**Background**

Hospitals and solar farm operators need a drone that stays up far longer than a battery drone can. It will carry medical supplies between sites and inspect panels. The product is a hydrogen fuel cell octocopter, brought to the site in a van by one or two people.

**Goals**

- Fuel cell power of 2.6 kW, on a 48 V supply.
- Two hours in the air on one cylinder, without payload.
- Carry a payload of 5 kg.
- Mass ready to fly, with cylinder and without payload: 22.4 kg.
- If hydrogen power fails, two minutes of controlled flight to land.
- Change the cylinder in under a minute, without tools.

**Constraints**

- Cylinder, already in use at the depots: 10.8 L, 350 bar, 222 mm across, 400 mm long over neck and filling port, 4 kg, neck thread M18 x 1.5.
- Payloads hang on an M6 thread or clamp to two round 12.7 mm rails 150 mm apart. They plug into an XT30(2+2) socket and draw up to 3 A at 48 V.
- Take off and land within a circle 3 m across.
- For the van: 1.4 m square and 0.9 m high, reached without tools.
- Outdoor use from -5 to 40 °C, in light rain. Leaked hydrogen must not collect inside.
- 100 drones a year. This is a premium product: flight time matters more than cost, but tooling must suit the volume.
- The maker is a drone builder with the usual machining, sheet metal, casting, welding, composites, plastics, printing and electronics work, in house or from suppliers.

---

### What hovering costs

The mass budget is 22.4 kg. My sum of the pieces is 23.6 kg, and the leads add about 1 kg. Both are estimates until a drone is weighed, so I size on 24.6 kg, or 29.6 kg with payload.

Each of eight rotors then lifts 24.6 x 9.81 / 8 = 30 N, or 36 N loaded. A 28 inch propeller sweeps 0.397 m². Its ideal power is 30 x √(30 / (2 x 1.2 x 0.397)) = 170 W. At 60% overall efficiency, eight take 2.27 kW, and 3.0 kW with 5 kg.

Power falls as the propeller grows. A 24 inch one needs 2.27 x 28/24 = 2.65 kW, more than the fuel cell gives before any payload. A 32 inch one, with the same 30 mm between neighbouring tips, needs a circle of 3.02 m. The 28 inch propeller fits in 2.7 m.

### Four forks instead of eight arms

Eight separate arms would need eight root joints around a 410 mm body. Four arms on the diagonals, each forking into two booms, need four and leave the sides free for the pack's air.

The booms rise 6.5° and lie 43° off the diagonal, so they point past the drone's middle by 0.36 m. Each rotor's lean gives a yaw moment of 36 x sin 6.5° x 0.36 = 1.5 N m, in the same sense as its motor's reaction. That more than doubles the control in yaw.

### Where the booms fold

Hub to hub the drone is 1.83 m wide, so the booms must fold. Folded upward, they would stand about 1.15 m high, over the 0.9 m limit, and the latch would carry the thrust in flight. So they fold down, 92°.

A hinge at the body would leave about 560 mm of fork and pod hanging from less than 500 mm height. I put it beyond the fork, with its pin 564 mm up. The pod then hangs about 25 mm clear of the ground, which sets the height of legs and arms. The blades must fold too: spread across the boom they would make the drone 1.47 m wide. Folded alongside, they leave it 1.2 m square.

The hinge pin lies 25 mm under the boom's axis, so thrust closes the butting faces above it. Peak motor torque is 2.2 times rated, so I take 79 N as peak thrust. At 488 mm that is 39 N m, or 0.88 kN on the pin over a 44 mm lever. In double shear the 4 mm steel pin sees 35 MPa. Bending governs: 0.44 kN x 5.9 mm = 2.6 N m, or 0.41 GPa, where the hardened pin yields above 1 GPa. The latch only holds the boom's weight on the ground. Its hook is a 6° spiral that wedges without play and stays put by friction.

### Carbon only where it bends

Laid-up carbon shells would be lighter, but they mean hand work on 800 booms a year. I mould the shells in glass-filled nylon, in halves that are bonded, and put bought carbon tubes inside arms and booms. The boom's 27 x 25 tube has a section modulus of 512 mm³. At the end of its socket, 456 mm from the rotor, peak thrust gives 36 N m and 70 MPa. With 100 GPa against 6 GPa, it is at least four and a half times as stiff as the nylon round it.

The price is mass, and moulds for the body that make only 100 pairs a year.

### Holding the arms on the body

Two loaded rotors pull up 73 N at 925 mm from the middle. The arm's toe screws are at 339 mm and its heel screws at 400 mm, so the heel is pulled with 73 x 586 / 61 = 0.7 kN, and with 1.5 kN at peak thrust. Across the body's glued seam that would be a peeling load. Two aluminium ties in each horn take it from the plate under the arm to the plate behind the leg. They stand 26 mm inside the heel screws, so at peak the upper plate bends with 1.5 kN x 26 mm = 39 N m. That is about 280 MPa across the ties' holes, and 6061-T6 yields at 276. Unless the shell proves to take a share, this plate must be thicker before release. Aluminium sleeves keep the screws' preload off the nylon.

### A pack built round the cylinder

The cylinder lies in the middle and slides out at one end. Loading from above would mean opening the lid for every change. One double-length stack beside it would move 2.3 kg of cells 167 mm off centre, and the drone's centre of mass by 16 mm. Two 1.3 kW stacks, one on each side, keep it central.

Each has 76 cells, pressed by four titanium rods on disc springs: 4 x 1.2 kN = 4.8 kN, or 0.65 MPa over the cells. Two deep ribs on each end plate span between the rods.

At full power the stacks shed about 2.6 kW of heat. Four fans rated at 200 m³/h each, at half their free flow, warm the air by about 20 K. They draw it through the cells and out at the sides.

### Gas coupling and leaks

The regulator's nose enters a sprung manifold that floats 1.25 mm sideways and 3 mm each way along the axis. A fixed pin there opens the regulator's valve. Two thumb catches hold the tank's strap.

While the tank is latched, that pin keeps its valve open. A leak ahead of the solenoid valve is sensed and blown out by the fans while the power is on, but not shut off. That comes with a coupling that needs no tool, but I can't accept it.

Gas also leaves at the pack's seam, but that is about 750 mm up at its highest and the lid's crown is at 765, so with the seam alone a shallow pocket would stay there. A 20 mm hole in the crown lets it out, through a neck that holds back running water and under a hood that keeps off rain. The top panel's rim hangs 4 mm under the lid and is open at its highest end; only a film 1.3 mm deep stays in the step behind it.

With the fans off the vent is weak. Air with 1% hydrogen is 0.011 kg/m³ lighter, which over 0.2 m gives 0.02 Pa, 0.11 m/s and 2.2 litres a minute. Only 0.02 litres of that are hydrogen.

### Power, leads and reserve

A converter brings the stacks' 40 to 74 V to a 48 V bus, with two 22.2 V, 2.6 Ah batteries in series on it. Loaded hover draws 62 A through a plug rated for 120 A. Each pod has its own fused pair and a signal lead, which run through the hinge's bore with a coil of slack in the boom. The payload has a separate 5 A fuse.

Loaded hover takes about 1.2 N m from each motor, by estimate, which is its rating. There is no continuous margin.

### How the rest is made

- Flat plates and brackets are laser-cut aluminium; the hinge halves, propeller hubs, stack end plates and manifold are milled.
- The pack's tub and lid are vacuum-formed ASA. A plug is far cheaper than an injection mould for a 590 mm shell at 100 a year.
- Panels, ducts, catches and the vent's hood are sintered nylon, without tools.

### Assembly and service

Plates and ties go into the body before its halves are bonded. Legs, payload frame and avionics follow, then arms, booms and propellers. The pack is built on its own frame, lowered into the tub and fixed to the deck by four screws from the sides, with one power plug. It comes off whole. The speed controllers come out with the dish under each pod.

### Check against the brief

- **2.6 kW at 48 V:** met by rating at the stacks, 2 x 1.3 kW; missed at the 48 V bus, with 2.6 x 0.95 = 2.47 kW if the converter loses 5%, until the stacks grow.
- **Two hours:** missed. 0.26 kg of hydrogen gives about 4.3 kWh at 50%, or 4.3 x 0.95 / (2.27 + 0.07) = 1.75 h with converter and fans; I expect 105 minutes at best, less what purging takes.
- **5 kg payload:** missed for a delivery flight, though the drone lifts it. The stacks alone hold about 0.9 kg if the converter loses 5%, the fans take 72 W and the payload draws nothing; with 5 kg that draws its 3 A, the batteries cover the rest for about seven minutes.
- **22.4 kg:** missed by about 2.2 kg, by estimate.
- **Two minutes to land:** not shown unloaded, and to be tested. Full batteries give 2.4 minutes if a fifth of their 115 Wh stays in the cells, but less in the cold, and the 48 V bus holds their twelve cells at 4.0 V each, short of a full 4.2 V. Missed with 5 kg, at 1.8 minutes, and by more once such a flight has drained them.
- **Cylinder change in a minute:** no tools needed; time to be tested.
- **Cylinder, payload rails, thread and socket:** met as drawn, with a cylinder 222 mm across and 400 mm long, 12.7 mm rails 150 mm apart, an M6 thread and an XT30(2+2) socket fused at 5 A for the 3 A. But each cylinder must first be fitted with its cap, shoulder and regulator.
- **3 m circle:** met for size, 2.7 m. Missed for landing: only 0.15 m is spare all round, and satellite positioning alone errs by a metre or more. So a belly camera steers by a mark on the ground. It sits beyond the rails' ends, where a payload no longer than the rails leaves it a view straight down and outward. Inward such a payload hides the ground, so the mark lies 0.15 m further out than the camera, 0.32 m off the circle's middle, and a drift of 0.15 m doesn't hide it. Nothing shows yet that this holds 0.15 m in wind.
- **Van size:** met, 1.2 m square and 0.78 m high, by hand.
- **-5 to 40 °C and rain:** to be tested, above all freezing water in the cells. Drains, a rubber upstand behind the pack's seam and the hood over the lid's vent are there for rain.
- **No trapped hydrogen:** missed with the fans off. The vent leaves no pocket under the lid's crown, but at 1% hydrogen it passes only about 0.02 litres of it a minute, and a leak ahead of the solenoid valve isn't shut off. With the fans running, to be tested.
- **Cost and tooling:** not costed; moulds and hand work have to be priced for 100 drones a year before release.

### What comes next

None of this is in the model below yet, and all of it holds up release:

1. Give the regulator its own solenoid valve, shut without power or on a leak alarm. It has to fit inside the regulator, and needs a third contact beside the transducer's two.
2. Fit heavier motors with continuous margin, proved in loaded hover at 40 °C.
3. Enlarge the batteries to 3000 x 2 / 60 / 0.8 = 125 Wh, plus a reserve for cold and for the charge that the 48 V bus keeps out of them, and have the drone land while two minutes remain.
4. Enlarge stacks and converter, and the pack round them, to carry loaded hover, fans and the payload's 3 A without the batteries, now 3.0 + 0.07 + 0.14 = 3.2 kW at the bus.
5. Lay up the nylon shells in carbon, despite the hand work, and leave out the tubes inside them: by estimate that saves half of the shells' 4 kg and 0.5 kg of tubes. As 2.2 kg and what 2 to 4 add must go, make the pack's tub, lid and frame of carbon too, and sum the mass again; the goal stays missed until that gives 22.4 kg.
6. Have the larger stacks turn 55% of the hydrogen's energy into power in unloaded hover, for 2.2 h. At 22.4 kg hover takes 2.27 x (22.4 / 24.6)^1.5 = 1.97 kW and the fans 0.07 kW, so 50% gives only 4.3 x 0.95 / 2.04 = 2.0 h, with nothing left for purging.
7. Prove that the camera guides the landing to within 0.15 m, with and without payload, also in wind.
8. With the regulator's new valve shut and the fans off, prove that no more hydrogen leaks inside than the 0.02 litres a minute that the vent passes at 1%, or enlarge the vent.
9. Thicken the plate under each arm, unless a load test proves that the shell takes enough of the heel's pull.

design.py (build123d, millimetres) builds the pieces and their assembly, and ends with product, the parts list, where each made piece names the folder of its shop programs. Its other words: bodies: what moves as one, the first standing still; joins: how the copies of a body hold; joints: a tree, each at 0 in the pose drawn; stops: copies that meet at the end of a range; springs: their two ends; cables: drawn only; order: each copy with the way it comes from, and how far; show: about six seconds of the product at work; yearly: how many are made in a year; spec: the ratings, loads, sizes and flows of such a product; drives: what moves each axis; tools: tool points with their payload; balances: it walks, flies, swims or balances. Part 1 of 4:

FILE: design.py
"""Hydrogen fuel cell octocopter: four forked arms, eight folding booms, and a 2.6 kW power pack with a 10.8 L tank."""

import functools
import math

from build123d import *


# Sheet gauges, screws and joints
THIN, SHEET, THICK, STOUT, SLAB, PLATE, BAR = 1.21, 1.52, 1.9, 2.28, 3.42, 4.76, 9.53
CLEAR = {3: 3.4, 4: 4.5, 5: 5.5}  # clearance holes
PITCH = {3: 0.5, 4: 0.7, 5: 0.8, 6: 1.0}
CLINCH = {3: (4.2, 6.3, 1.5), 4: (5.4, 7.9, 2)}  # self-clinching nuts: hole, body, height
PILOT = 2.3  # for 2.9 tapping screws
BOND = 0.1  # glue line
GRIP = 0.02  # a dowel's seat is reamed so much under size
DRAFT = 1
LIMITER, LIMITER_FLANGE = {4: (6, 4.3), 5: (7, 5.3)}, (8, 0.8)  # sleeves that take a screw's preload off the plastic: outside, bore; across, thick
SLEEVED_HOLE = {d: outside + 0.2 for d, (outside, _) in LIMITER.items()}
DRAIN = 3

# Centre body. Horns, arms and legs are given along a diagonal: out from the middle, across, and height above the floor
BODY_HALF, BODY_CORNER = 205, 40
BODY_WALL, BELLY_WALL = 2.2, 2.1  # thrust presses the upper half, which must not buckle; the lower one is as thin as the melt will run
BELLY_Z, CREASE_Z, DECK_Z, SEAM_Z, LIP_Z = 381, 436, 448, 483, 476
FLANK_LEAN, SHOULDER_LEAN, BELLY_ROUND, SHOULDER_ROUND, HORN_ROUND, BODY_BLEND = 9, 40, 18, 14, 5, 3
HORN_ROOT, HORN_KNEE = (254, 36, CREASE_Z), (365, 31, LIP_Z)  # ends of the crease along a horn's side
BODY_PARTING = [HORN_ROOT[::2], HORN_KNEE[::2]]
HORN_RAMP, HORN_END, HORN_TIP = (240, 313), 387, 421
HORN_LAP = (0.15, 0.9, 8)  # the bonded lap along that crease: from, to, deep
HATCH, DECK, DECK_SCREWS, DECK_BOSS = (140, 110), (158, 128), (149, 119), (8.6, 8)
BUMP, BUMP_Z, BELLY_RIB = (62, 32), 368, (1.3, 9)  # ribs: thick, high
GROMMET, WIDE_GROMMET, LEAD_GROMMET = (12, 8, 2), (20, 15, 2), (25, 20, 2)  # hole, bore and flange
GROMMET_BARB = 0.8  # of the push-in grommets in belly and tub
HORN_PLATE, HORN_WIRE_HOLE = [(331, 17), (356, 25), (389, 25), (411, 9)], 22  # half of its outline
HORN_TIE_R, HORN_TIE = 374, (9, 7.94)  # two ties join horn plate and hip plate across the body's seam: wide, thick
SUMP_R, WELL_DRAIN = 291, 11  # drains at a horn's lowest point, and beside a hanger
SADDLE, SADDLE_BOLT, LEAD_AT = (144, 9), (60, 50), (0, 88)  # the saddle's length and rim
CLEAT, CLEAT_SCREW, CROSS_SCREW = (128, 16, 5), 44, (57, 8)  # the deck's cleats: long, high, waist; the pack is screwed to them from the sides
SOCKET, SOCKET_EARS = (34, 16), 22  # QS8 panel socket
TRAY, TRAY_POST, PDB, PDB_Y, BOARD_T, BOARD_POST, BOARD_RIM, BOARD_CORNER = (168, 146), 30, (140, 84), 32, 1.6, 8, 4, 3
AUTOPILOT, AUTOPILOT_AT, RADIO, RADIO_AT, BOX_EAR = (66, 44, 22), (-30, -36), (36, 44, 13), (43, -36), 4.5
PDB_OUTLETS = [(s * 63, 8.4 * row) for s, row in ((1, 1), (1, 3), (-1, 3), (-1, 1), (-1, -1), (-1, -3), (1, -3), (1, -1))]  # one for each boom
PDB_INLETS, PDB_AVIONICS, PDB_PAYLOAD, WIRE_PADS = [(3, 30), (33, 30)], (-22, -31), (0, -22), (4.8, 1.6)  # the payload lead's pads: apart, hole
INLET_PINS = (6, 2.54, 1.5)  # of the press-fit terminals: rows, pitch, hole
TRAY_Z = BUMP_Z + BELLY_WALL + TRAY_POST

# Arm
ROOT_R, ROOT, ARM_WALL, ARM_RISE = 366, (53, 26.5), 2.5, 29
FORK_R, FORK_Z, FORK_BALL = 528, 581, 20.6
ARM_ROWS = [(-260, 24, 21.5), (-170, 23.8, 21.3), (-80, 23, 20.8), (0, 20, 20)]  # from the fork along the arm, half width, half height
TOE_SCREW, HEEL_SCREW, ARM_WIRE_R, ARM_WIRE_HOLE = (339, 11), (400, 8), 359, 26
TOE_WELL, TOE_TIP = 8.6, 318
TOE_LAND = (356, 45.5, 26)  # the oval that the lower shell's toe is blunted to: middle, half length, half width
HEEL_PLATE = [(393, 15), (402, 14), (408, 9)]  # half of its outline
ARM_TUBE, ARM_TUBE_END = (35, 33, 110), -37  # outside, bore, long; from the fork
ARM_LAND, ARM_LAND_AT = (88, 18), (14, 7)  # the tube is bonded along a land in each shell: long, wide; off the axis, staggered to clear root and antenna seat
SPLAY, DIHEDRAL, STUB = 43, 6.5, 68  # booms: angle from the diagonal, rise, and fork to hinge. Splay and rise tilt each rotor so that its thrust helps its torque to yaw
PUCK_R, PUCK_Z, PUCK_D = 496, 600, 38

# Leg
HIP_R, HIP_Z, LEG_SPLAY, LEG_WALL, LEG_BLEND, PAD = 333, 398, 29, 1.5, 1, 10
LEG_LENGTH = (HIP_Z - PAD) / math.cos(math.radians(LEG_SPLAY))
LEG_FLANGE, LEG_FLANGE_T, LEG_DRAFT = [(46, 0), (45.5, 11), (22, 30)], 4, 0.6
LEG_SCREW, LEG_PEG = (24, 17), (33, 13, 4)
HIP_PLATE = (58, 44, 34)  # long, wide, hole
SOLE, ANKLE = (26, 17.5, 3), (388, 10)
LEG_ROWS = [(2, 0, 25, 25, 1.8), (180, 3, 20.9, 20.9, 1.8), (*ANKLE, 15.1, 14.8, 2), (402, 18, 16.2, 15.2, 2.15), (416, 24.5, 18.6, 15.8, 2.4),
            (430, 28, 22.2, 16.6, 2.7), (LEG_LENGTH, LEG_SPLAY, *SOLE)]  # down the axis, tilt of the section, half length, half width, fullness

# Fold hinge, from the middle of the butting faces, x along the boom
HINGE_D, HINGE_BORE, SPIGOT_D, SPIGOT, FORK_HALF, BOOM_HALF = 38, 29, 31.8, 22, 20, 10
HINGE_RECESS = (33, 10)  # lightens the fork's half behind its butting face: across, deep
BOOM_SPIGOT, TUBE_SOCKET = (34, 11), 29.8  # the boom's shells sit on a short spigot, and its tube in the thinner socket that runs on from it
PEG, BORE_LEAD = (4, 2.2, 12), 1  # a peg of each shell half clocks and holds the spigot: hole, high, taper
BOOM_PEG_X = BOOM_HALF + BOOM_SPIGOT[1] / 2
PIN_Z, PIN_D, KNUCKLE, TONGUE, TONGUE_HEEL, CLEVIS, EARS = -25, 4, 5.5, 10, 15, 11.6, 24
BUSH = (5.5, 6, 9.5, 0.75)  # outside, length, flange, its thickness
FLAT = HINGE_D / 2 + 0.2  # the floors between the ears and between the lugs
FOLD, BUMPER, BUMPER_X = 92, (8, 2.2), -11  # the tongue's heel meets a rubber bumper between the ears
LATCH_AT, LATCH_PIN, LATCH_W, LUGS, LATCH_HEEL = (-7, 23.5), 3, 7.94, 16, 12.5
LATCH_LIFT = math.degrees(math.asin((LATCH_AT[1] - FLAT) / LATCH_HEEL))  # its heel meets the floor
KEEPER = (6, 27)  # the lug that the latch hooks over: long, high
LATCH_CAM, LATCH_TAKE_UP = 6, (-8, 13)  # the hook is a self-locking spiral: its slope, and its sweep past and before the keeper
SLACK = (7.4, 76, 4)  # the leads' coil inside a boom, which pays out as it folds: radius, pitch, turns
LATCH_SPRING_X, LATCH_SPRING_Z, LATCH_SPRING = -15, (15.5, 25), (4.5, 0.6)

# Boom and pod
ROTOR_X, BOOM_ROOT, BOOM_TIP, BOOM_WALL, POD_WALL, POD_BLEND = 488, 18.4, 14.8, 1.4, 1.5, 1
SPAR, SPAR_X = (27, 25, 395), 3  # the carbon tube that carries the thrust from the boom's neck to the hinge: outside, bore, long
NECK, NECK_FLARE = (385, 446), (17, 25, 3)  # where the boom flares into the pod; by how much sideways, up and down
POD_TOP, POD_FLOOR, POD_MOUTH, POD_CHIN, POD_SLANT = 52, -20, 90, -6, 23
POD_PARTING = [(ROTOR_X - 20, 0), (ROTOR_X + 60, 32)]
POD_ABOVE = [(56, 0), (55.3, 0.3), (53.2, 0.6), (50.7, 0.85), (48.6, 1)]  # radius, share of the way from the widest line to the top
POD_BELOW = [(42, 23), (50.8, 14), (54.8, 7)]  # radius, depth under the widest line
PLATE_Z, PLATE_D, PLATE_T, PLATE_SCREWS, PLATE_BOSS, POD_DRAIN_X = 31, 101, STOUT, 96.6, (6, 13), 449  # boss: across, depth of its hole
PLATE_RIM = 3.5  # only ties the motor plate's four spokes together
PLATE_SPOKE = (28, 10)  # wide at the motor's screws and at the rim
DISH_X, DISH, DISH_RIM, DISH_DEEP, DISH_WALL, DISH_SCREW = 11, (32, 37), (39, 48.5), 8, 1.5, 43.5
ESC, ESC_EARS, POD_PLUG = (40, 34, 12), 22, (0, 25.5)
ESC_FINS = (6, 6, 1.6, 17)  # count, pitch, thick, high

# Motor and propeller
MOTOR_D, MOTOR_H, MOTOR_HOLES, PROP_HOLES, MOTOR_PILOT = 87, 27, 32, 20, 8
HUB_NECK, HUB_PLATE, HUB_GAP, CAP_T, COLUMN = (30, 10), 6, 11.2, SLAB, (22, 24, 4)
HUB_TOP = HUB_NECK[1] + HUB_PLATE + HUB_GAP
HUB_HOLLOW, HUB_POCKETS = (14, 16), (7.5, 19)  # under the cap: across, deep; in the neck, between the screws: across, their circle
PIVOT_X, PIVOT_D, HUB_END, HUB_WIDE = 22, 8, 11, 16
BLADE_ROOT, SHANK, WASHER = (17, 10), (16, 4.4, 20), (8.4, 16, 0.5)
BLADE_ROWS = [(16, 7.5, -7.5, 0, 4, 0), (26, 10, -12, 8, 4.3, 0), (40, 14, -22, 18, 4.4, 0), (58, 18, -33, 22, 4.4, 0), (82, 21, -40, 20, 4.4, 0),
              (112, 21, -40, 16, 4.2, 0), (150, 19, -34, 12.5, 3.7, 0), (200, 16, -28, 9.5, 3.1, 0), (250, 13, -22, 8, 2.6, 0), (288, 10.5, -18.5, 7, 2.2, 0),
              (308, 9, -17, 6.5, 2, 0), (319, 7, -16, 6, 2, -1.5), (327, 3, -15.5, 6, 2.2, -6), (333, -4, -15, 6, 2.2, -13)]  # span, leading edge, trailing edge, pitch, thickness, drop
BLADE_SHARES = (0, 0.06, 0.18, 0.36, 0.58, 0.8, 1)  # stations along the chord
BLADE_AZIMUTHS = (14, 19, 145, 74, 19, 84, 111, 45)
BLADE_FOLD = (-107, 107)  # back and forward, until the blade meets the hub's column

# Power pack, in the aircraft's coordinates
TANK_Z, PACK_FLOOR, PACK_TOP, APEX_Y, SHELL, LID_WALL, SHELL_DRAFT, LOBE = 620, 490, 765, -35, 1.8, 1.2, 2.7, 8
SEAM_GAP, PANEL = 0.8, 1.7
SEAM_STRIP, TUB_DRAIN = (1.2, 7, 1), (185, 48)  # the upstand behind the seam: thick, bonded depth, gap to the lid
VENT = (20, 36, 44, 7, 6)  # in the lid's crown: bore, foot and hood across, height of the neck, gap under the hood
# Round the pack from the tank's end to the nose: the seam (x, y, z), the tub's bottom corner (in, up), the flat floor's edge (x, y), the lid's edge radius
PACK_ROWS = [(0, -192, 748, 14, 16, 0, -158, 22), (55, -191, 736, 14, 16, 42, -158, 24), (105, -189, 708, 16, 20, 78, -153, 30), (150, -183, 689, 24, 32, 94, -140, 38),
             (195, -166, 683, 36, 46, 99, -118, 46), (235, -136, 681, 46, 58, 100, -90, 54), (266, -95, 680, 52, 66, 100, -58, 58), (287, -40, 679, 55, 70, 100, -18, 60),
             (295, 25, 678, 56, 70, 100, 26, 60), (290, 92, 677, 56, 70, 100, 72, 60), (272, 156, 674, 58, 74, 100, 118, 58), (240, 215, 670, 64, 86, 99, 160, 55),
             (195, 265, 665, 74, 104, 92, 194, 52), (140, 301, 660, 84, 122, 72, 215, 48), (72, 326, 656, 90, 132, 38, 224, 45), (0, 334, 655, 92, 135, 0, 226, 45)]
MOUTH_D = 232
GRILLE_AT, GRILLE_TURN, GRILLE_SLOT, GRILLE_PITCH, GRILLE_COUNT = (245, -112, 598), 51, (25, 8.6, 1.8), (31, 14.5), (3, 7)
WINDOW_AT, WINDOW, WINDOW_LEAN = (133, 565), (38, 23), 15
BUTTON_AT, NOZZLE_AT, NOSE_LAMP = (105, 529), (170, -100), (622, 21)
FAN_Y, FAN_Z, OUTLET_D, SIDE_PANEL = (-2, 98), 597, 75, (215, 150)
NOSE_Z, NOSE_PANEL, NOSE_WINDOW = 552, (220, 76), (196, 58)
OVAL_Y, OVAL, OVAL_LAP = 178, (232, 196), 9

# Tank, along its axis from the aircraft's middle
TANK_D, TANK_Y, TANK_DOME, TANK_WALL, NECK_Y = 222, (-192, 39), 72, 7, 125
CAP_WALL, CAP_SKIRT, CAP_FACE, STRAP, STRAP_END, STRAP_LUG = 1.4, -174, -294, 52, 124, (-197, -188)
STRAP_WALL, STRAP_SOLID = 2.2, -210  # the strap is solid from there to its lugs
FINGER_SLOT = (44, 9)
REGULATOR, NOSE_D, NOSE_LENGTH, SHOULDER_Y = (44, 30, 20), 14, 14.5, 72  # regulator: across, long, its collar
STEM_SEAL, STEM_LENGTH, NECK_GLAND, RINGS = (18, 2.5), 22, (22, 3.4), (56, 4)  # the O-ring's recess in the neck; the flange with the gauge's contact rings

# Under the belly
HANGER_AT, RAIL_Z, RAIL_D, RAIL_WALL, RAIL_LENGTH = (75, 64), 319, 12.7, 1.2, 284  # rails 150 apart
EYE, STEM, STAY_Z, STAY_D, CROSS_Y, CROSS_T, CROSS_H = 21, 10, 337, 7.938, (-98, 26), 6.35, 12
SHELF_X, SHELF_SCREW, POST = 60, 48, (15.875, 162, -8)  # the post: across, its lower end, its y
AERIAL_X, AERIAL, RANGER_Y, RANGER = 108, (18, 86), -130, (27, 20, 12)
CAMERA_SPOT, CAMERA = (-40, -165), (20, 16)  # beyond the rails' ends, to see past the payload; across, high

# Inside the pack
CELLS, CELL_PITCH, CELL, STACK_X, STACK_Y = 76, 2.4, (60, 124), 167, 48
FOIL, INSULATOR, END_PLATE, TIE, PORT, STACK_SCREW, TAB = 0.38, 1.2, (60, 150, 19), (21, 68), 51, (21, 23), (14, 20)
END_WEB, END_RIB, END_PAD, END_BOSS = 2.4, 4, 12, 8.5  # the end plate's web, its two ribs, the pads under port and nuts, and the bosses of its screws
PORT_SEAL, NOSE_SEAL = (7, 1.5), (11, 1.5)  # O-rings: bore, cord
STACK_PEG = (12.5, 51, 5)  # the layers are piled on two pegs: place, diameter
STACK_HALF = CELLS * CELL_PITCH / 2 + FOIL + INSULATOR + END_PLATE[2]
TIE_ROD, TIE_SPRING, STACK_PIN, BAY = 250, (12, 4.2, 5.7), (8, 4.3, 15), 232  # a stack is screwed to the rear bulkhead, and slides on pins in the front one
STACK_SHIFT = BAY / 2 - STACK_HALF  # from the middle of its bay
TIE_D, TIE_THREAD = 4, 20
FILTER, GASKET, DUCT_GAP, DUCT_WALL, DUCT_BOSS = 5, 4, 2.8, 1.4, (6.5, 10)
FRAME_Z, CHANNEL = PACK_FLOOR + SHELL + THIN, (164, -160, 190, 20)  # the floor channel: wide, from, to, high
MOUTH_Y, BULKHEAD_Y = -160, (STACK_Y - BAY / 2, STACK_Y + BAY / 2)
RING_R, TANK_HOLE, WING, SKIRT, FOOT, FOOT_X, LID_X, LID_EAR = 130, (227, 1.5), (200, 82), 148, (23, 15.5), 62, 187, 16  # the tank's hole: across, raised; foot: long, to its screws
FOOT_Y = (MOUTH_Y + FOOT[1], BULKHEAD_Y[0] - FOOT[1], BULKHEAD_Y[1] + FOOT[1])
FOOT_SHEET = dict(zip(FOOT_Y, (SHEET, SHEET, STOUT)))  # the rear bulkhead takes the push that seats the tank
FOOT_SPOTS = [(s * FOOT_X, y) for y in FOOT_Y for s in (1, -1)]
LID_SCREWS = [(s * LID_X, y) for y in FOOT_Y[1:] for s in (1, -1)]
LID_WASHER = (11, 4.2, 3.5)
GUIDE_D, GUIDE_PLAY, GUIDE_PAD = 11.112, (3, 0.3), (19, 10.6, 60)  # above and below: foam on the upper rods holds the tank on the lower ones, and yields as it swells
GUIDE_AT = [(TANK_D / 2 + play + GUIDE_D / 2) / math.sqrt(2) for play in GUIDE_PLAY]
GUIDE_PAD_Y = (-140, -40)
FAN_X, FAN, DUCT_SCREW, DUCT_LUG = 224, (80, 38, 71.5), (210, 40), 13
WING_WINDOW, WING_CUT = (126, 22, 94), (134, 50)  # in the rear bulkhead: place, wide, high; its lower corners are cut away from there
BATTERY, BATTERY_X, BATTERY_PAD, PAD_SQUEEZED, BRACKET_SCREW = (50, 116, 34), 90, 2, 1.4, 71
CONVERTER, CONVERTER_Z, CONTROLLER, CONTROLLER_Z = (110, 56, 24), 538, (120, 62), 681
EDGE_PAD, BRACKET_SIDE = (28, 10), (60, 16)
BATTERY_UNIT, BATTERY_UNIT_Y = (104, 48, 16), 132
PASS_AT, CONTACT_AT, SNIFFER_AT = (42, -33), (0, 23), (68, 85)  # in the rear bulkhead: leads, the tank gauge's contacts, the hydrogen sensor
CONTROL_ROWS = {23: ["right fans", "right purge", "right cells", "right lamp", "left lamp", "left cells", "left purge", "left fans"],
                -23: ["link", "button", "pressure", "supply valve", "nose lamp", "power"]}
CONTROL_PLUGS = {name: (-36 + 72 * k / (len(row) - 1), y) for y, row in CONTROL_ROWS.items() for k, name in enumerate(row)}
CONTROL_PLUGS |= dict(zip(("tank", "converter", "main switch", "hydrogen"), ((55, 7.5), (-55, 7.5), (-55, -7.5), (55, -7.5))))
MANIFOLD, MANIFOLD_EARS, MANIFOLD_FLOAT, MANIFOLD_BORE, SENSOR_AT = (28, 26, 36), (68, 12), 3, 16, 23
SLEEVE_HOLE, NOSE_LEAD = 10.5, 1.5  # the manifold floats sideways on its sleeves, and the nose centres it
SLEEVE_X, SLEEVE, SLEEVE_SPRING = 24, (8, 12, 16, 5), (15, 1.2, 20)  # the sleeve: guide, stop and flange across, flange thick
MANIFOLD_Y = BULKHEAD_Y[1] + STOUT + MANIFOLD_FLOAT

# Tank catches, out from the mouth ring
CATCH_X, CATCH, CATCH_SCREW, CATCH_TRAVEL = 143, (36, 36, 48), 14, 7.5
CATCH_SPRING = (4.5, 0.5)
BOLT, BOLT_Z, BOLT_PIN_X, BOLT_SPRING_X, KNOB = (-23, 7.5, 21.5, 7.8), MOUTH_Y - STRAP_LUG[0], -8, -4.5, (8, 11.5, 7)  # the bolt: from, to, wide, thick
BOLT_RAMP = (4.8, 1)  # long, and the tip that it leaves


# ---------------------------------------------------------------- shared shapes
UP = (Align.CENTER, Align.CENTER, Align.MIN)
DOWN = (Align.CENTER, Align.CENTER, Align.MAX)
REACH = 700


def sin(a):
    return math.sin(math.radians(a))


def cos(a):
    return math.cos(math.radians(a))


def tan(a):
    return math.tan(math.radians(a))


def both(x, y):
    return [(x, y), (x, -y)]


def four(x, y):
    return [(x, y), (-x, y), (-x, -y), (x, -y)]


def loop(points):
    """A smooth closed curve through points."""
    return Wire([Edge.make_spline([Vector(p) for p in points], periodic=True, parameters=list(range(len(points) + 1)))])


def oval(a, b, n=2, count=16, start=0.5):
    """Points round a full oval: n = 2 is an ellipse, more is squarer."""
    turns = [360 * (k + start) / count for k in range(count)]
    reach = [(abs(cos(t)) ** n + abs(sin(t)) ** n) ** (-1 / n) for t in turns]
    return [(a * r * cos(t), b * r * sin(t)) for r, t in zip(reach, turns)]


def beyond(parting, side):
    """All that lies above (1) or below (-1) a parting line of (x, z) points, which runs on level at both ends."""
    line = [(-REACH, parting[0][1]), *parting, (REACH, parting[-1][1])]
    line += [(REACH, line[0][1] + side * REACH), (-REACH, line[0][1] + side * REACH)]
    return Solid.extrude(Face(Wire.make_polygon([(x, -REACH, z) for x, z in line])), (0, 2 * REACH, 0))


def pin(place, d, start, end):
    """A round along the z of a place."""
    return place * Solid.make_cylinder(d / 2, end - start, Plane.XY.offset(start))


def tapped(holes):
    """What taps and their drills take away. A hole is a place whose z points out of the piece, a thread and its depth."""
    return [solid for place, d, depth in holes for solid in (pin(place, d, -depth, 0.5), pin(place, d - PITCH[d], -depth - 3 * PITCH[d], -depth))]


def mirrored(half):
    """An outline from its half above the x axis."""
    return [(x, -y) for x, y in half] + half[::-1]


def circle_of(d, count=4, start=45):
    return [(d / 2 * cos(start + 360 * k / count), d / 2 * sin(start + 360 * k / count)) for k in range(count)]


def flange(place, sheet, wide, high, foot=0):
    """A flange bent up at a radius of one thickness. Its outside stands on the place, whose x points away from the base; a foot turns outward again."""
    corners = [(-2.5 * sheet, sheet / 2), (-sheet / 2, sheet / 2)] + ([(-sheet / 2, high - sheet / 2), (foot, high - sheet / 2)] if foot else [(-sheet / 2, high)])
    with BuildPart() as leg:
        with BuildSketch(Plane.XZ):
            with BuildLine():
                FilletPolyline(*corners, radius=1.5 * sheet)
            trace(line_width=sheet)
        extrude(amount=wide / 2, both=True)
    return place * leg.part


def edge_at(x, y, way):
    return Pos(x, y) * Rot(0, 0, way)


def facet(a, b, c, inside):
    """The plane through three points that faces away from a fourth."""
    normal = (Vector(b) - Vector(a)).cross(Vector(c) - Vector(a))
    return Plane(a, z_dir=normal if normal.dot(Vector(inside) - Vector(a)) < 0 else -normal)


def faceted(planes, inset):
    """The solid inside planes and their mirror images across XZ, with rounded edges, made smaller by inset."""
    planes = planes + [Plane((p.origin.X, -p.origin.Y, p.origin.Z), z_dir=(p.z_dir.X, -p.z_dir.Y, p.z_dir.Z)) for p in planes if abs(p.z_dir.Y) > 1e-6]
    with BuildPart() as block:
        with Locations((180, 0, 350)):
            Box(300, 120, 160, align=(Align.MIN, Align.CENTER, Align.MIN))
        for plane in planes:
            split(bisect_by=plane.offset(-HORN_ROUND), keep=Keep.BOTTOM)
        offset(amount=HORN_ROUND - inset)
    return block.part


def peg(x, side, d=SPIGOT_D):
    """Stands inside the upper (1) or lower (-1) shell of a tube along x, and enters the spigot there."""
    hole, high, taper = PEG
    foot = Plane((x, 0, side * (d / 2 + 1)), (cos(30), sin(30), 0), (0, 0, -side))
    return Solid.make_cone(hole / 2 - 0.05 + tan(taper), hole / 2 - 0.05 - high * tan(taper), high + 1, foot)


# Places that repeat
CORNERS = [Rot(0, 0, 45 + 90 * k) for k in range(4)]
HIP = Pos(HIP_R, 0, HIP_Z) * Rot(0, -LEG_SPLAY, 0)
STUBS = [Pos(FORK_R, 0, FORK_Z) * Rot(0, 0, s * SPLAY) * Rot(0, -DIHEDRAL, 0) for s in (-1, 1)]
ARM_AXIS = Pos(FORK_R, 0, FORK_Z) * Rot(0, 90 - ARM_RISE, 0)
BOOMS = [corner * stub * Pos(STUB, 0, 0) for corner in CORNERS for stub in STUBS]
CHIN = Pos(ROTOR_X + DISH_X, 0, POD_CHIN + DISH_X * tan(POD_SLANT)) * Rot(0, -POD_SLANT, 0)  # z points into the pod
ALONG_X, ALONG_Y, FLIP = Rot(0, 90, 0), Rot(-90, 0, 0), Rot(180, 0, 0)  # each turns +z that way
DECK_SPOTS = [(DECK_SCREWS[0] * cos(a), DECK_SCREWS[1] * sin(a)) for a in range(0, 360, 45)]


# ---------------------------------------------------------------- centre body
@functools.cache
def body_side(side):
    """The room above (1) or below (-1) the body's parting, which climbs along each horn."""
    climb = beyond(BODY_PARTING, -1).intersect(Solid.make_box(REACH, 200, 2 * REACH, Plane((0, -100, -200))))[0]
    below = Solid.make_box(2 * REACH, 2 * REACH, 300, Plane((-REACH, -REACH, CREASE_Z - 300)))
    block = Solid.make_box(900, 900, 400, Plane((-450, -450, CREASE_Z - 200)))
    below = below.fuse(*[corner * climb for corner in CORNERS]).clean()
    return block.cut(below) if side > 0 else block.intersect(below)[0]


@functools.cache
def body_form(side, inset=0.0):
    """The upper or lower half as a solid, made smaller by inset; it runs on a little past the parting."""
    lean, face, edge = (SHOULDER_LEAN, DECK_Z, SHOULDER_ROUND) if side > 0 else (FLANK_LEAN, BELLY_Z, BELLY_ROUND)
    heights = (CREASE_Z - 3 * side, face - side * inset)
    with BuildPart() as middle:
        for z in heights:
            less = side * (z - CREASE_Z) * tan(lean) + inset / cos(lean)
            with BuildSketch(Plane.XY.offset(z)):
                RectangleRounded(2 * (BODY_HALF - less), 2 * (BODY_HALF - less), BODY_CORNER - less)
        loft(ruled=True)
        fillet(middle.edges().group_by(Axis.Z)[-1 if side > 0 else 0], edge - inset)
    core = (330, 0, 450)
    if side > 0:
        toe, top = (HORN_RAMP[0], 0, DECK_Z), (HORN_RAMP[1], 0, SEAM_Z)
        planes = [Plane.XY.offset(SEAM_Z), facet(toe, top, (HORN_RAMP[1], 1, SEAM_Z), core),
                  facet(HORN_ROOT, HORN_KNEE, (HORN_KNEE[0], HORN_KNEE[1] - 1.5, SEAM_Z), core),
                  facet((HORN_RAMP[0], 20, DECK_Z), (HORN_RAMP[1], 12, SEAM_Z), (HORN_ROOT[0] + 8, HORN_ROOT[1], CREASE_Z + 9), core),
                  Plane((HORN_TIP, 0, SEAM_Z), z_dir=(1, 0, 0.1)), Plane((HORN_TIP, 8, SEAM_Z), z_dir=(1, 1.3, 0.15)),
                  Plane((0, 0, CREASE_Z - 12), z_dir=(0, 0, -1))]
    else:
        spot = lambda x, y: tuple((HIP * Pos(x, y, 0)).position)
        (tip, _), (_, blunt), (shoulder, wide) = LEG_FLANGE
        planes = [Plane(spot(0, 0), z_dir=(sin(LEG_SPLAY), 0, -cos(LEG_SPLAY))), facet(HORN_ROOT, HORN_KNEE, spot(0, wide + 1), core),
                  facet(spot(tip + 1, 0), spot(tip + 1, 1), (HORN_END, 0, LIP_Z), core), facet(spot(tip + 1, blunt + 1), spot(shoulder + 1, wide + 1), (HORN_END, 22, LIP_Z), core),
                  facet(spot(-tip - 2, 0), spot(-tip - 2, 1), (HORN_ROOT[0], 0, BELLY_Z + 8), core),
                  facet(spot(-tip - 2, blunt + 3), spot(-shoulder - 2, wide + 2), (HORN_ROOT[0], HORN_ROOT[1], BELLY_Z + 14), core)]
    with BuildPart() as form:
        add(middle.part)
        add([corner * faceted(planes, inset) for corner in CORNERS])
        fillet(form.edges(Select.NEW).filter_by(lambda edge: side * (edge.center().Z - heights[0]) > 0.01), BODY_BLEND + inset)
        if side < 0:
            with Locations(*[(x, y, BUMP_Z + inset) for x, y in four(*HANGER_AT)]):
                Cone(BUMP[1] / 2 - inset * 0.4, BUMP[0] / 2 - inset * 0.4, BELLY_Z - BUMP_Z + 1, align=UP)
            fillet(form.edges(Select.NEW), BODY_BLEND + inset)
            fillet(form.edges().group_by(Axis.Z)[0], HORN_ROUND - inset)
    return form.part


def horn_lap(side):
    """Hangs from the upper half inside a horn's flank, and carries the arm's shear across the seam."""
    start, end, deep = HORN_LAP
    outer, inner, lean = BELLY_WALL + 1.5 * BOND, BELLY_WALL + 1.9, 1.3 * tan(DRAFT)
    section = [(1, 0), (outer, 0), (outer + deep * lean, -deep), (inner - deep * lean, -deep), (inner + 12 * lean, 12), (1, 12)]
    wires = []
    for share, way in ((start, -1), (end, 1)):
        x, y, z = Vector(HORN_ROOT) + (Vector(HORN_KNEE) - Vector(HORN_ROOT)) * share
        wires.append(Wire.make_polygon([(x + way * up * lean, side * (y - less), z + up) for less, up in section]))
    return Solid.make_loft(wires, ruled=True)


@functools.cache
def make_body_upper():
    with BuildPart() as shell:
        add(body_form(1))
        add(body_form(1, BODY_WALL), mode=Mode.SUBTRACT)
        add(body_side(1), mode=Mode.INTERSECT)
        with Locations(*[(x, y, DECK_Z - 1) for x, y in DECK_SPOTS]):  # bosses for the deck's inserts
            Cone(DECK_BOSS[0] / 2, DECK_BOSS[0] / 2 + 0.2, DECK_BOSS[1] - 1, align=DOWN)
            fillet(shell.edges(Select.NEW), BODY_WALL / 4)
            Cylinder(2.5, 3 * DECK_BOSS[1], mode=Mode.SUBTRACT)
        with BuildSketch(Plane.XY.offset(DECK_Z)):
            Ellipse(*HATCH)
        extrude(amount=4, both=True, mode=Mode.SUBTRACT)
        lip = BODY_HALF - BELLY_WALL - 1.65  # tongues that set the halves to each other
        with BuildPart(mode=Mode.PRIVATE) as tongue:
            with BuildSketch(Plane.XY.offset(CREASE_Z + 2.5)):
                with Locations((lip, 0)):
                    Rectangle(2, 1.3 * BODY_HALF)
            extrude(amount=-6, taper=DRAFT)
        add([Rot(0, 0, a) * tongue.part for a in range(0, 360, 90)])
        fillet(shell.edges(Select.NEW).filter_by(lambda edge: edge.length > BODY_HALF), BODY_WALL / 4)
        add([corner * horn_lap(s) & body_form(1, BODY_WALL / 3) for corner in CORNERS for s in (1, -1)])
        for corner in CORNERS:
            with Locations(corner * Pos(0, 0, SEAM_Z)):
                with Locations(*both(*TOE_SCREW), *both(*HEEL_SCREW)):
                    Cylinder(SLEEVED_HOLE[4] / 2, 8, mode=Mode.SUBTRACT)
                with Locations((ARM_WIRE_R, 0)):
                    Cylinder(ARM_WIRE_HOLE / 2, 8, mode=Mode.SUBTRACT)
    return shell.part


@functools.cache
def body_lower_blank():
    """The lower half as it leaves the mould."""
    thick, high = BELLY_RIB
    with BuildPart() as ribs:
        with BuildSketch(Plane.XY.offset(BELLY_Z + 1)):
            with Locations(*both(0, HANGER_AT[1])):
                Rectangle(2 * BODY_HALF, thick)
        extrude(amount=high + 1, taper=DRAFT)
        with BuildSketch(Plane.XY.offset(BELLY_Z + 1)):
            with Locations((HANGER_AT[0], 0), (-HANGER_AT[0], 0)):
                Rectangle(thick, 2 * BODY_HALF)
        extrude(amount=high + 1, taper=DRAFT)
        with Locations(*[(x, y, BELLY_Z) for x, y in four(*HANGER_AT)]):
            Cone(BUMP[0] / 2 + 1, BUMP[0] / 2 + 12, high + 4, align=UP, mode=Mode.SUBTRACT)
        add(body_form(-1, BELLY_WALL / 3), mode=Mode.INTERSECT)
    with BuildPart() as shell:
        add(body_form(-1))
        add(body_form(-1, BELLY_WALL), mode=Mode.SUBTRACT)
        add(body_side(-1), mode=Mode.INTERSECT)
        add(ribs.part)
        fillet(shell.edges(Select.NEW).filter_by(lambda edge: edge.length > high), thick / 2)
        with Locations(*[(x, y, BUMP_Z) for x, y in four(*HANGER_AT)]):
            Cylinder(CLEAR[4] / 2, 8, mode=Mode.SUBTRACT)
    return shell.part


def belly_holes():
    """Holes drilled in the lower half: a place whose z points into the wall, and the diameter."""
    hips = [(corner * HIP * Pos(x, y, 0), d) for corner in CORNERS for spots, d in ((four(*LEG_SCREW), SLEEVED_HOLE[4]), (both(*LEG_PEG[:2]), LEG_PEG[2] + 0.2)) for x, y in spots]
    belly = [((0, 0), GROMMET[0]), *[((s * AERIAL_X, 0), 8.2) for s in (1, -1)], ((0, RANGER_Y), 8.2), (CAMERA_SPOT, 8.2)]
    drains = [Pos(x, y, BUMP_Z) for x, y in four(HANGER_AT[0] - WELL_DRAIN, HANGER_AT[1])]
    drains += [corner * HIP * Pos((SUMP_R - HIP_R) / cos(LEG_SPLAY), 0) * Rot(0, LEG_SPLAY, 0) for corner in CORNERS]
    return hips + [(Pos(x, y, BELLY_Z), d) for (x, y), d in belly] + [(place, DRAIN) for place in drains]


@functools.cache
def make_body_lower():
    with BuildPart() as shell:
        add(body_lower_blank())
        add([pin(place, d, -2, BELLY_WALL + 2) for place, d in belly_holes()], mode=Mode.SUBTRACT)
    return shell.part


# ---------------------------------------------------------------- legs
@functools.cache
def leg_form(inset=0.0):
    """The leg's skin, from its flange down -z; with an inset, its inside, which runs out at both ends."""
    rows = [list(row) for row in LEG_ROWS]
    if inset:
        rows[0][0], rows[-1][0] = -2, LEG_LENGTH + 1
    wires = [Pos(0, 0, -s) * Rot(0, tilt, 0) * loop(oval(a - inset / cos(tilt), b - inset, n, start=0)) for s, tilt, a, b, n in rows]
    top = 2 if inset else -2
    with BuildPart() as ribs:  # hollow, between the screws' pockets
        for z, long, wide in ((top, 45.2 if inset else 44, 7.5), (-84, 19, 6)):
            with BuildSketch(Plane.XY.offset(z)):
                SlotOverall(2 * (long - inset * 1.05), 2 * (wide - inset))
        loft()
        for z, long, wide in ((top, 29.5, 7), (-64, 22, 5)):
            with BuildSketch(Plane.XY.offset(z)) as rib:
                half = [(wide + 2 - inset, 0), (wide - inset, long - inset), (inset - wide, long - inset)]
                Polygon(*half, *[(-x, -y) for x, y in half], align=None)
                fillet([v for v in rib.vertices() if abs(v.Y) > 1], 4 - inset)
        loft()
    with BuildPart() as form:
        add([Solid.make_loft(wires[:3]), Solid.make_loft(wires[2:])])
        add(ribs.part)
        if not inset:
            fillet(form.edges(Select.NEW).filter_by(lambda edge: edge.center().Z < top - 1), 2 * LEG_BLEND)
    return form.part


@functools.cache
def leg_solid():
    with BuildPart() as solid:
        with BuildSketch() as flange:
            quarter = [*LEG_FLANGE, *[(-x, y) for x, y in LEG_FLANGE[:0:-1]]]
            Polygon(*quarter, *[(-x, -y) for x, y in quarter], align=None)
            fillet([v for v in flange.vertices() if abs(v.Y) > 1], 8)
        extrude(amount=-2 * LEG_FLANGE_T)
        for s in (1, -1):
            split(bisect_by=Plane((0, s * LEG_SCREW[1], -LEG_FLANGE_T), z_dir=(0, -s * sin(LEG_DRAFT), cos(LEG_DRAFT))))
        add(leg_form())
        fillet(solid.edges(Select.NEW), LEG_BLEND)
        with Locations(*both(*LEG_PEG[:2])):
            Cone(LEG_PEG[2] / 2, LEG_PEG[2] / 2 - 0.3, BELLY_WALL - 0.3, align=UP)
    return solid.part


@functools.cache
def make_leg():
    with BuildPart() as leg:
        add(leg_solid())
        add(leg_form(LEG_WALL), mode=Mode.SUBTRACT)
        with Locations(*[(x, y, -LEG_FLANGE_T / 2) for x, y in four(*LEG_SCREW)]):
            Cylinder(SLEEVED_HOLE[4] / 2, LEG_FLANGE_T + 0.4, mode=Mode.SUBTRACT)
    return leg.part


def make_foot_pad():
    a, b, n = SOLE
    with BuildPart() as pad:
        add(Solid.make_loft([Pos(0, 0, z) * loop(oval(a - less, b - less, n, start=0)) for z, less in ((-PAD, 1), (0, 0))]))
        for z, x, long, wide in ((0, -0.3, 45, 29), (4, -2.5, 40, 27)):  # the plug inside the foot
            with BuildSketch(Plane.XY.offset(z)):
                with Locations((x, 0)):
                    RectangleRounded(long, wide, 12)
        loft()
    return pad.part


# ---------------------------------------------------------------- forked arms
ARM_FLOOR = SEAM_Z + ARM_WALL
ARM_PARTING = [(FORK_R - (FORK_Z - ARM_FLOOR) / tan(ARM_RISE), ARM_FLOOR), (FORK_R, FORK_Z), (FORK_R + 80, FORK_Z + 80 * tan(DIHEDRAL) / cos(SPLAY))]


@functools.cache
def arm_form(inset=0.0, kind="plain"):
    """The arm as a solid; with an inset, its inside. kind: "plain", with the antenna's "seat", or with the "root" below."""
    end, root = STUB - FORK_HALF, HINGE_D / 2 + 0.6
    with BuildPart() as form:
        add(Solid.make_loft([ARM_AXIS * Pos(0, 0, s) * loop(oval(high - inset, wide - inset)) for s, wide, high in ARM_ROWS]))
        with Locations(Pos(FORK_R, 0, FORK_Z) * Rot(0, 60, 0)):
            Sphere(FORK_BALL - inset)
        for stub in STUBS:
            with Locations(stub * ALONG_X * Rot(0, 0, 40)):
                if inset:
                    Cylinder(SPIGOT_D / 2 + BOND + ARM_WALL - inset, end + 12, align=UP)
                else:
                    Cone(root, SPIGOT_D / 2 + BOND + ARM_WALL, end, align=UP)
        if kind == "seat":
            with BuildPart(mode=Mode.PRIVATE) as seat:
                with Locations((PUCK_R, 0, PUCK_Z - inset)):
                    Cone(PUCK_D / 2 + 2.4 - inset, PUCK_D / 2 + 1.2 - inset, 48, align=DOWN)
                fillet(seat.edges().group_by(Axis.Z)[-1], 3 - inset)
            add(seat.part)
        if kind == "root":
            a, b = ROOT[0] - inset * 1.2, ROOT[1] - inset * 1.7
            for z, more in ((SEAM_Z + inset, 0), (SEAM_Z + 50, 50 * tan(DRAFT))):
                with BuildSketch(Plane.XY.offset(z)):
                    with Locations((ROOT_R, 0)):
                        Ellipse(a + more, b + more)
            loft()
    return form.part


def arm_fittings(side):
    """The land that the carbon tube is bonded on, and the pegs for the hinges, in the upper (1) or lower (-1) shell."""
    with BuildPart() as land:
        with BuildSketch(ARM_AXIS * Pos(-side * ARM_LAND_AT[0], 0, ARM_TUBE_END - ARM_TUBE[2] / 2 - side * ARM_LAND_AT[1]) * Rot(0, -90 * side, 0)):
            Rectangle(*ARM_LAND)
        extrude(amount=3 * ARM_WALL, taper=-45)
        add(arm_form(ARM_WALL / 3), mode=Mode.INTERSECT)
        add(pin(ARM_AXIS, ARM_TUBE[0] + 2 * BOND, ARM_TUBE_END - ARM_TUBE[2], ARM_TUBE_END), mode=Mode.SUBTRACT)
    return [land.part, *[stub * peg(STUB - FORK_HALF - SPIGOT / 2, side) for stub in STUBS]]


@functools.cache
def arm_upper(kind):
    with BuildPart() as wells:  # round the two screws at the toe
        with Locations(*[(x, y, ARM_FLOOR) for x, y in both(*TOE_SCREW)]):
            Cone(TOE_WELL / 2 + 1.8, TOE_WELL / 2 + 2.4, 22, align=UP)
        add(arm_form(ARM_WALL / 3), mode=Mode.INTERSECT)
    with BuildPart() as shell:
        add(arm_form(0, kind))
        add(arm_form(ARM_WALL, kind), mode=Mode.SUBTRACT)
        add(beyond(ARM_PARTING, 1), mode=Mode.INTERSECT)
        split(bisect_by=Plane.YZ.offset(TOE_TIP))
        add([wells.part, *arm_fittings(1)])
        with Locations(*[(x, y, ARM_FLOOR + ARM_WALL) for x, y in both(*TOE_SCREW)]):
            Cone(TOE_WELL / 2, TOE_WELL / 2 + 0.6, 22, align=UP, mode=Mode.SUBTRACT)
            Cylinder(SLEEVED_HOLE[4] / 2, 10, mode=Mode.SUBTRACT)
        if kind == "seat":
            with Locations((PUCK_R, 0, PUCK_Z)):
                Cylinder(5, 8, mode=Mode.SUBTRACT)
    return shell.part


def make_arm_upper():
    return arm_upper("plain")


def make_antenna_arm_upper():
    return arm_upper("seat")


@functools.cache
def arm_hollow(inset):
    with BuildPart() as hollow:
        add(arm_form(inset, "root"))
        split(bisect_by=Plane.XY.offset(SEAM_Z + inset))
    return hollow.part


@functools.cache
def make_arm_lower():
    with BuildPart() as shell:
        add(arm_hollow(0))
        add(arm_hollow(ARM_WALL), mode=Mode.SUBTRACT)
        add(beyond(ARM_PARTING, -1), mode=Mode.INTERSECT)
        add(arm_fittings(-1))
        with BuildSketch(Plane.XY.offset(SEAM_Z - 1)):
            with Locations((TOE_SCREW[0], 0)):
                Rectangle(ROOT[0], 3 * ROOT[1], align=(Align.MAX, Align.CENTER))
            with Locations((TOE_LAND[0], 0)):
                Ellipse(*TOE_LAND[1:], mode=Mode.SUBTRACT)
        extrude(amount=2 * ARM_WALL, mode=Mode.SUBTRACT)
        with Locations((ARM_WIRE_R, 0, SEAM_Z)):  # pilot
            Cone(ARM_WIRE_HOLE / 2 - 0.4, ARM_WIRE_HOLE / 2 - 0.15, BODY_WALL - 0.7, align=DOWN)
            Cylinder(ARM_WIRE_HOLE / 2 - 2, 8, mode=Mode.SUBTRACT)
        with Locations(*[(x, y, SEAM_Z) for x, y in both(*TOE_SCREW) + both(*HEEL_SCREW)]):
            Cylinder(SLEEVED_HOLE[4] / 2, 6, mode=Mode.SUBTRACT)
    return shell.part


# ---------------------------------------------------------------- booms and pods
def pod_parting(x):
    """The height of the pod's widest line, which follows the parting with its corner eased."""
    (x0, z0), (x1, z1) = POD_PARTING
    return z0 + (z1 - z0) / (x1 - x0) * (x - x0 + math.hypot(x - x0, 8)) / 2


@functools.cache
def boom_form(share=0.0):
    """Boom and pod as one solid; share 1 is their inside, which runs out at the hinge."""
    tube, wall = share * BOOM_WALL, share * POD_WALL
    wires = []
    for x in (BOOM_HALF - 6 * bool(share), 32, 75, 130, 190, 250, 305, 345, 372, 392, 406, 417, 426, 433, 440, NECK[1] + 2 * share):
        r = BOOM_ROOT - (BOOM_ROOT - BOOM_TIP) * (min(x, NECK[0]) - BOOM_HALF) / (NECK[0] - BOOM_HALF) + 0.2
        flared = max(0, (x - NECK[0]) / (NECK[1] - NECK[0]))
        wide, up, down = (r + more * flared ** 3 - tube * math.hypot(1, 3 * more * flared ** 2 / (NECK[1] - NECK[0])) for more in NECK_FLARE)
        wires.append(loop([(x, y * wide, z * (up if z > 0 else down)) for y, z in oval(1, 1)]))
    around = oval(1, 1, count=24)
    ring = lambda r, height: loop([(ROTOR_X + r * u, r * v, height(pod_parting(ROTOR_X + POD_ABOVE[0][0] * u))) for u, v in around])
    point = ring(24 - wall, lambda z: -45 + wall)
    rings = [ring(r - wall * (1 + depth / 45), lambda z: z - depth) for r, depth in POD_BELOW]
    rings += [ring(r - wall, lambda z: z + (POD_TOP - wall - z) * part) for r, part in POD_ABOVE]
    with BuildPart() as form:
        add(Solid(Shell([Face(point), *Shell.make_loft([point, rings[0]]).faces(), *Shell.make_loft(rings).faces(), Face(rings[-1])])).fix())
        split(bisect_by=Plane(CHIN).offset(wall))
        split(bisect_by=Plane.XY.offset(POD_FLOOR + wall))
        if share == 1:
            fillet(form.faces().filter_by(GeomType.PLANE).edges().filter_by(GeomType.LINE, reverse=True), POD_BLEND)
        add(Solid.make_loft(wires))
        fillet(form.edges(Select.NEW), 2 * POD_BLEND + wall)
    return form.part


def pod_bosses():
    """Hang from the pod's top, with a rib to its wall; the motor plate is screwed up against them."""
    with BuildPart() as bosses:
        with BuildSketch(Pos(ROTOR_X, 0, PLATE_Z)):
            with PolarLocations(PLATE_SCREWS / 2, 4, 45):
                Circle(PLATE_BOSS[0] / 2)
                Rectangle(10, 1.2, align=(Align.MIN, Align.CENTER))
        extrude(amount=POD_TOP - PLATE_Z, taper=-0.55)
        add(boom_form(1 / 3), mode=Mode.INTERSECT)
        with Locations(*[(ROTOR_X + x, y, PLATE_Z) for x, y in circle_of(PLATE_SCREWS)]):
            Cone(PILOT / 2 + 0.05, PILOT / 2 - 0.1, PLATE_BOSS[1], align=UP, mode=Mode.SUBTRACT)
    return bosses.solids()


@functools.cache
def boom_skin():
    return boom_form() - boom_form(1)


@functools.cache
def make_boom_upper():
    with BuildPart() as shell:
        add(boom_skin())
        add(beyond(POD_PARTING, 1), mode=Mode.INTERSECT)
        add([*pod_bosses(), peg(BOOM_PEG_X, 1, BOOM_SPIGOT[0])])
        with Locations((ROTOR_X, 0, POD_TOP)):
            Cylinder(POD_MOUTH / 2, 4 * POD_WALL, mode=Mode.SUBTRACT)
    return shell.part

@functools.cache
def boom_lower_blank():
    """The lower half as it leaves the mould."""
    with BuildPart() as pads:  # for the dish's inserts
        with Locations(*[CHIN * Pos(0, y, 1) for y in (DISH_SCREW, -DISH_SCREW)]):
            Cone(7, 4, 3.3, align=UP)
        add(boom_form(1 / 3), mode=Mode.INTERSECT)
    with BuildPart() as shell:
        add(boom_skin())
        add(beyond(POD_PARTING, -1), mode=Mode.INTERSECT)
        add(peg(BOOM_PEG_X, -1, BOOM_SPIGOT[0]))
        add(pads.part)
        with BuildSketch(Plane.XY.offset(POD_FLOOR - 5)):
            with Locations((ROTOR_X + DISH_X - 0.5, 0)):
                Ellipse((DISH[0] + 2.5) * cos(POD_SLANT), DISH[1] + 2)
        extrude(amount=50, mode=Mode.SUBTRACT)
    return shell.part


@functools.cache
def make_boom_lower():
    with BuildPart() as shell:
        add(boom_lower_blank())
        add([pin(CHIN * Pos(0, y, 0), 4, -1, 5) for y in (DISH_SCREW, -DISH_SCREW)], mode=Mode.SUBTRACT)
        add(pin(Pos(POD_DRAIN_X, 0, POD_FLOOR), DRAIN, -1, POD_WALL + 1), mode=Mode.SUBTRACT)  # at the pod's lowest point
    return shell.part


# ---------------------------------------------------------------- blades, dish and motor plate
def blade_line(row, share, lift):
    """A point of a blade's section: share runs from the leading edge (0) to the trailing edge (1), lift from the camber line to the skin (1 or -1)."""
    x, lead, trail, pitch, thick, drop = row
    y, inside = lead + (trail - lead) * share, min(max(share, 0), 1)
    half = 0.55 + (thick / 2 - 0.55) * 2.6 * math.sqrt(inside) * (1 - inside)
    return Vector(x, y, y * tan(pitch) + drop + 0.14 * (lead - trail) * min(pitch / 8, 1) * share * (1 - share) + lift * half)


@functools.cache
def make_left_turning_blade():
    """Turns anticlockwise, seen from above."""
    wires = []
    for row in BLADE_ROWS:
        top, under = ([blade_line(row, s, lift) for s in BLADE_SHARES] for lift in (1, -1))
        skins = [Edge.make_spline(points, parameters=[s ** 0.8 for s in BLADE_SHARES]) for points in (top, under)]
        wires.append(Wire([skins[0], Edge.make_line(top[-1], under[-1]), skins[1], Edge.make_line(under[0], top[0])]))
    with BuildPart() as blade:
        add(Solid.make_loft(wires))
        with Locations((SHANK[2] / 2, 0)):
            Box(SHANK[2], SHANK[0], SHANK[1])
        with BuildSketch():
            Circle(BLADE_ROOT[0] / 2)
        extrude(amount=BLADE_ROOT[1] / 2, both=True, taper=DRAFT)
        Cylinder(PIVOT_D / 2 + 0.1, 2 * BLADE_ROOT[1], mode=Mode.SUBTRACT)
    return blade.part


def make_right_turning_blade():
    with BuildPart() as blade:
        add(make_left_turning_blade().mirror(Plane.XZ))
    return blade.part


def dish_bowl(inset):
    with BuildPart() as bowl:
        for z in (-inset, DISH_DEEP + DISH_WALL - inset):
            with BuildSketch(Plane.XY.offset(z)):
                Ellipse(*[half - inset - z * tan(12) for half in DISH])
        loft()
    return bowl.part


def make_pod_dish():
    """The dark insert under a pod, with z into the pod."""
    with BuildPart() as dish:
        with BuildSketch():
            Ellipse(*DISH_RIM)
        extrude(amount=-DISH_WALL)
        add(dish_bowl(0))
        add(dish_bowl(DISH_WALL), mode=Mode.SUBTRACT)
        for z, radius in ((0, 0.5), (DISH_DEEP, 0.5), (-DISH_WALL, 1.5), (DISH_DEEP + DISH_WALL, 1.5)):
            fillet(dish.edges().filter_by_position(Axis.Z, z - 0.01, z + 0.01).sort_by(SortBy.LENGTH)[0], radius * DISH_WALL)
        with BuildSketch(Plane.XY.offset(-DISH_WALL)):
            RectangleRounded(ESC[0] - 7, ESC[1] - 3, 2)
            with Locations(POD_PLUG):
                RectangleRounded(11, 6, 1)
            with Locations((POD_PLUG[0], -POD_PLUG[1])):  # drain
                SlotOverall(14, 4)
            with Locations(*both(0, DISH_SCREW), (ESC_EARS, 0), (-ESC_EARS, 0)):
                Circle(CLEAR[3] / 2)
        extrude(amount=2 * DISH_DEEP, mode=Mode.SUBTRACT)
    return dish.part


def make_motor_plate():
    with BuildPart() as plate:
        with BuildSketch():
            Circle(PLATE_D / 2)
            Circle(7, mode=Mode.SUBTRACT)
            with Locations(*circle_of(MOTOR_HOLES)):
                Circle(CLEAR[4] / 2, mode=Mode.SUBTRACT)
            with BuildSketch(mode=Mode.SUBTRACT) as windows:
                Circle(PLATE_D / 2 - PLATE_RIM)
                Circle(MOTOR_HOLES / 2 + 7, mode=Mode.SUBTRACT)
                with PolarLocations(0, 4, 45):
                    Polygon(*mirrored([(MOTOR_HOLES / 2, PLATE_SPOKE[0] / 2), (PLATE_D / 2, PLATE_SPOKE[1] / 2)]), align=None, mode=Mode.SUBTRACT)
                fillet(windows.vertices(), 4)
            with PolarLocations(PLATE_SCREWS / 2 + 3, 4, 45):
                SlotCenterToCenter(6, 3.1, mode=Mode.SUBTRACT)
        extrude(amount=PLATE_T)
    return plate.part


# ---------------------------------------------------------------- propeller hub, from the motor's top
HUB_TAPS = [(Pos(s * PIVOT_X, 0, HUB_TOP), 4, 9) for s in (1, -1)]


def hub_outline():
    lean = math.degrees(math.asin((HUB_WIDE - HUB_END) / PIVOT_X))
    with BuildSketch() as outline:
        Circle(HUB_WIDE)
        with Locations((PIVOT_X, 0), (-PIVOT_X, 0)):
            Circle(HUB_END)
        flank = [(PIVOT_X + HUB_END * sin(lean), HUB_END * cos(lean)), (HUB_WIDE * sin(lean), HUB_WIDE * cos(lean))]
        Polygon(*mirrored([(-x, y) for x, y in flank] + flank[::-1]), align=None)
    return outline.sketch


def make_hub():
    with BuildPart() as hub:
        Cylinder(HUB_NECK[0] / 2, HUB_NECK[1], align=UP)
        extrude(Pos(0, 0, HUB_NECK[1]) * hub_outline(), HUB_PLATE, (0, 0, 1))
        with BuildSketch(Plane.XY.offset(HUB_TOP)):
            RectangleRounded(*COLUMN)
            with Locations((PIVOT_X, 0), (-PIVOT_X, 0)):
                Circle(PIVOT_D / 2)
        extrude(amount=-HUB_GAP)
        Cylinder(MOTOR_PILOT / 2, HUB_TOP, align=UP, mode=Mode.SUBTRACT)
        with Locations(*circle_of(PROP_HOLES)):
            Cylinder(CLEAR[3] / 2, HUB_TOP, align=UP, mode=Mode.SUBTRACT)
        with Locations((0, 0, HUB_TOP)):
            Cylinder(HUB_HOLLOW[0] / 2, HUB_HOLLOW[1], align=DOWN, mode=Mode.SUBTRACT)
        with Locations(*circle_of(HUB_POCKETS[1], start=0)):
            Cylinder(HUB_POCKETS[0] / 2, HUB_NECK[1], align=UP, mode=Mode.SUBTRACT)
        add(tapped(HUB_TAPS), mode=Mode.SUBTRACT)
    return hub.part


def make_hub_cap():
    with BuildPart() as cap:
        with BuildSketch():
            add(hub_outline())
            Circle(MOTOR_PILOT / 2, mode=Mode.SUBTRACT)
            with Locations(*circle_of(PROP_HOLES)):
                Circle(CLEAR[3] / 2, mode=Mode.SUBTRACT)
            with Locations((PIVOT_X, 0), (-PIVOT_X, 0)):
                Circle(CLEAR[4] / 2, mode=Mode.SUBTRACT)
        extrude(amount=CAP_T)
    return cap.part


# ---------------------------------------------------------------- fold hinge and latch
def hinge_ring(above, below, start, end, root):
    """The hinge's section from start to end along the boom, with a block of this width above and below."""
    with BuildPart() as ring:
        with BuildSketch(Plane.YZ.offset(start)) as section:
            Circle(HINGE_D / 2)
            for wide, way in ((above, 1), (below, -1)):
                with Locations((0, way * HINGE_D / 2)):
                    Rectangle(wide, HINGE_D)
            fillet([v for v in section.vertices() if abs(v.Y) < FLAT and abs(v.Y) > 1], root)
        extrude(amount=end - start)
    return ring.part


def spigot(face, way, d, long):
    with BuildPart() as plug:
        with Locations(Pos(face, 0, 0) * Rot(0, 90 * way, 0)):
            Cylinder(d / 2, long, align=UP)
        chamfer(plug.edges().filter_by(GeomType.CIRCLE).sort_by(Axis.X)[-1 if way > 0 else 0], 0.6)
        add(pin(Pos(face + way * long / 2, 0), PEG[0], -d, d), mode=Mode.SUBTRACT)
    return plug.part


def bore_lead(x, way, d, size=BORE_LEAD):
    """The chamfer at the mouth of a bore that runs from x toward +x (1) or -x (-1)."""
    return Solid.make_cone(d / 2 + size, d / 2, size, Plane((x, 0, 0), z_dir=(way, 0, 0)))


def knuckle(way):
    """The side of a knuckle that reaches past the butting face toward +x (1) or -x (-1), from its root to its round."""
    return [(0, PIN_Z + KNUCKLE - 1), (way * 3, PIN_Z + KNUCKLE - 1), (way * KNUCKLE * cos(25), PIN_Z + KNUCKLE * sin(25))]


@functools.cache
def make_fork_hinge():
    (x, z), tail = LATCH_AT, (-FORK_HALF, -FLAT - 3)
    with BuildPart() as side:
        with BuildSketch(Plane.XZ) as outline:
            Polygon((0, 0), (0, z - 1), (x, z + 6), (-FORK_HALF, z - 1.5), tail, (KNUCKLE * sin(-10), PIN_Z - KNUCKLE * cos(10)), (0, PIN_Z), *knuckle(1)[::-1], align=None)
            fillet(outline.vertices().sort_by(Axis.Y)[-1], 5)
            with BuildSketch(mode=Mode.ADD):
                with Locations((0, PIN_Z)):
                    Circle(KNUCKLE)
                with Locations((0, knuckle(1)[-1][1])):
                    Rectangle(4 * KNUCKLE, 2 * KNUCKLE, align=(Align.CENTER, Align.MIN), mode=Mode.SUBTRACT)
        extrude(amount=HINGE_D, both=True)
    with BuildPart() as half:
        add(hinge_ring(LUGS, EARS, -FORK_HALF, KNUCKLE, 4.3))
        add(side.part, mode=Mode.INTERSECT)
        add(spigot(-FORK_HALF, -1, SPIGOT_D, SPIGOT))
        for wide, way in ((LATCH_W + 0.3, 1), (CLEVIS, -1)):
            with Locations((0, 0, way * (FLAT + 10))):
                Box(3 * FORK_HALF, wide, 20, mode=Mode.SUBTRACT)
        add([pin(ALONG_X, HINGE_BORE, -FORK_HALF - SPIGOT, 0), pin(Pos(0, 0, PIN_Z) * ALONG_Y, BUSH[0], -EARS, EARS), pin(Pos(x, 0, z) * ALONG_Y, LATCH_PIN - GRIP, -LUGS, LUGS),
             pin(Pos(LATCH_SPRING_X, 0, 0), LATCH_SPRING[0] + 0.5, LATCH_SPRING_Z[0], FLAT + 1)], mode=Mode.SUBTRACT)
        recess, deep = HINGE_RECESS
        add([pin(ALONG_X, recess, -deep, 0), bore_lead(0, -1, recess, BORE_LEAD / 2), bore_lead(-deep, -1, HINGE_BORE, BORE_LEAD / 2), bore_lead(-FORK_HALF - SPIGOT, 1, HINGE_BORE, BORE_LEAD / 3)], mode=Mode.SUBTRACT)
    return half.part
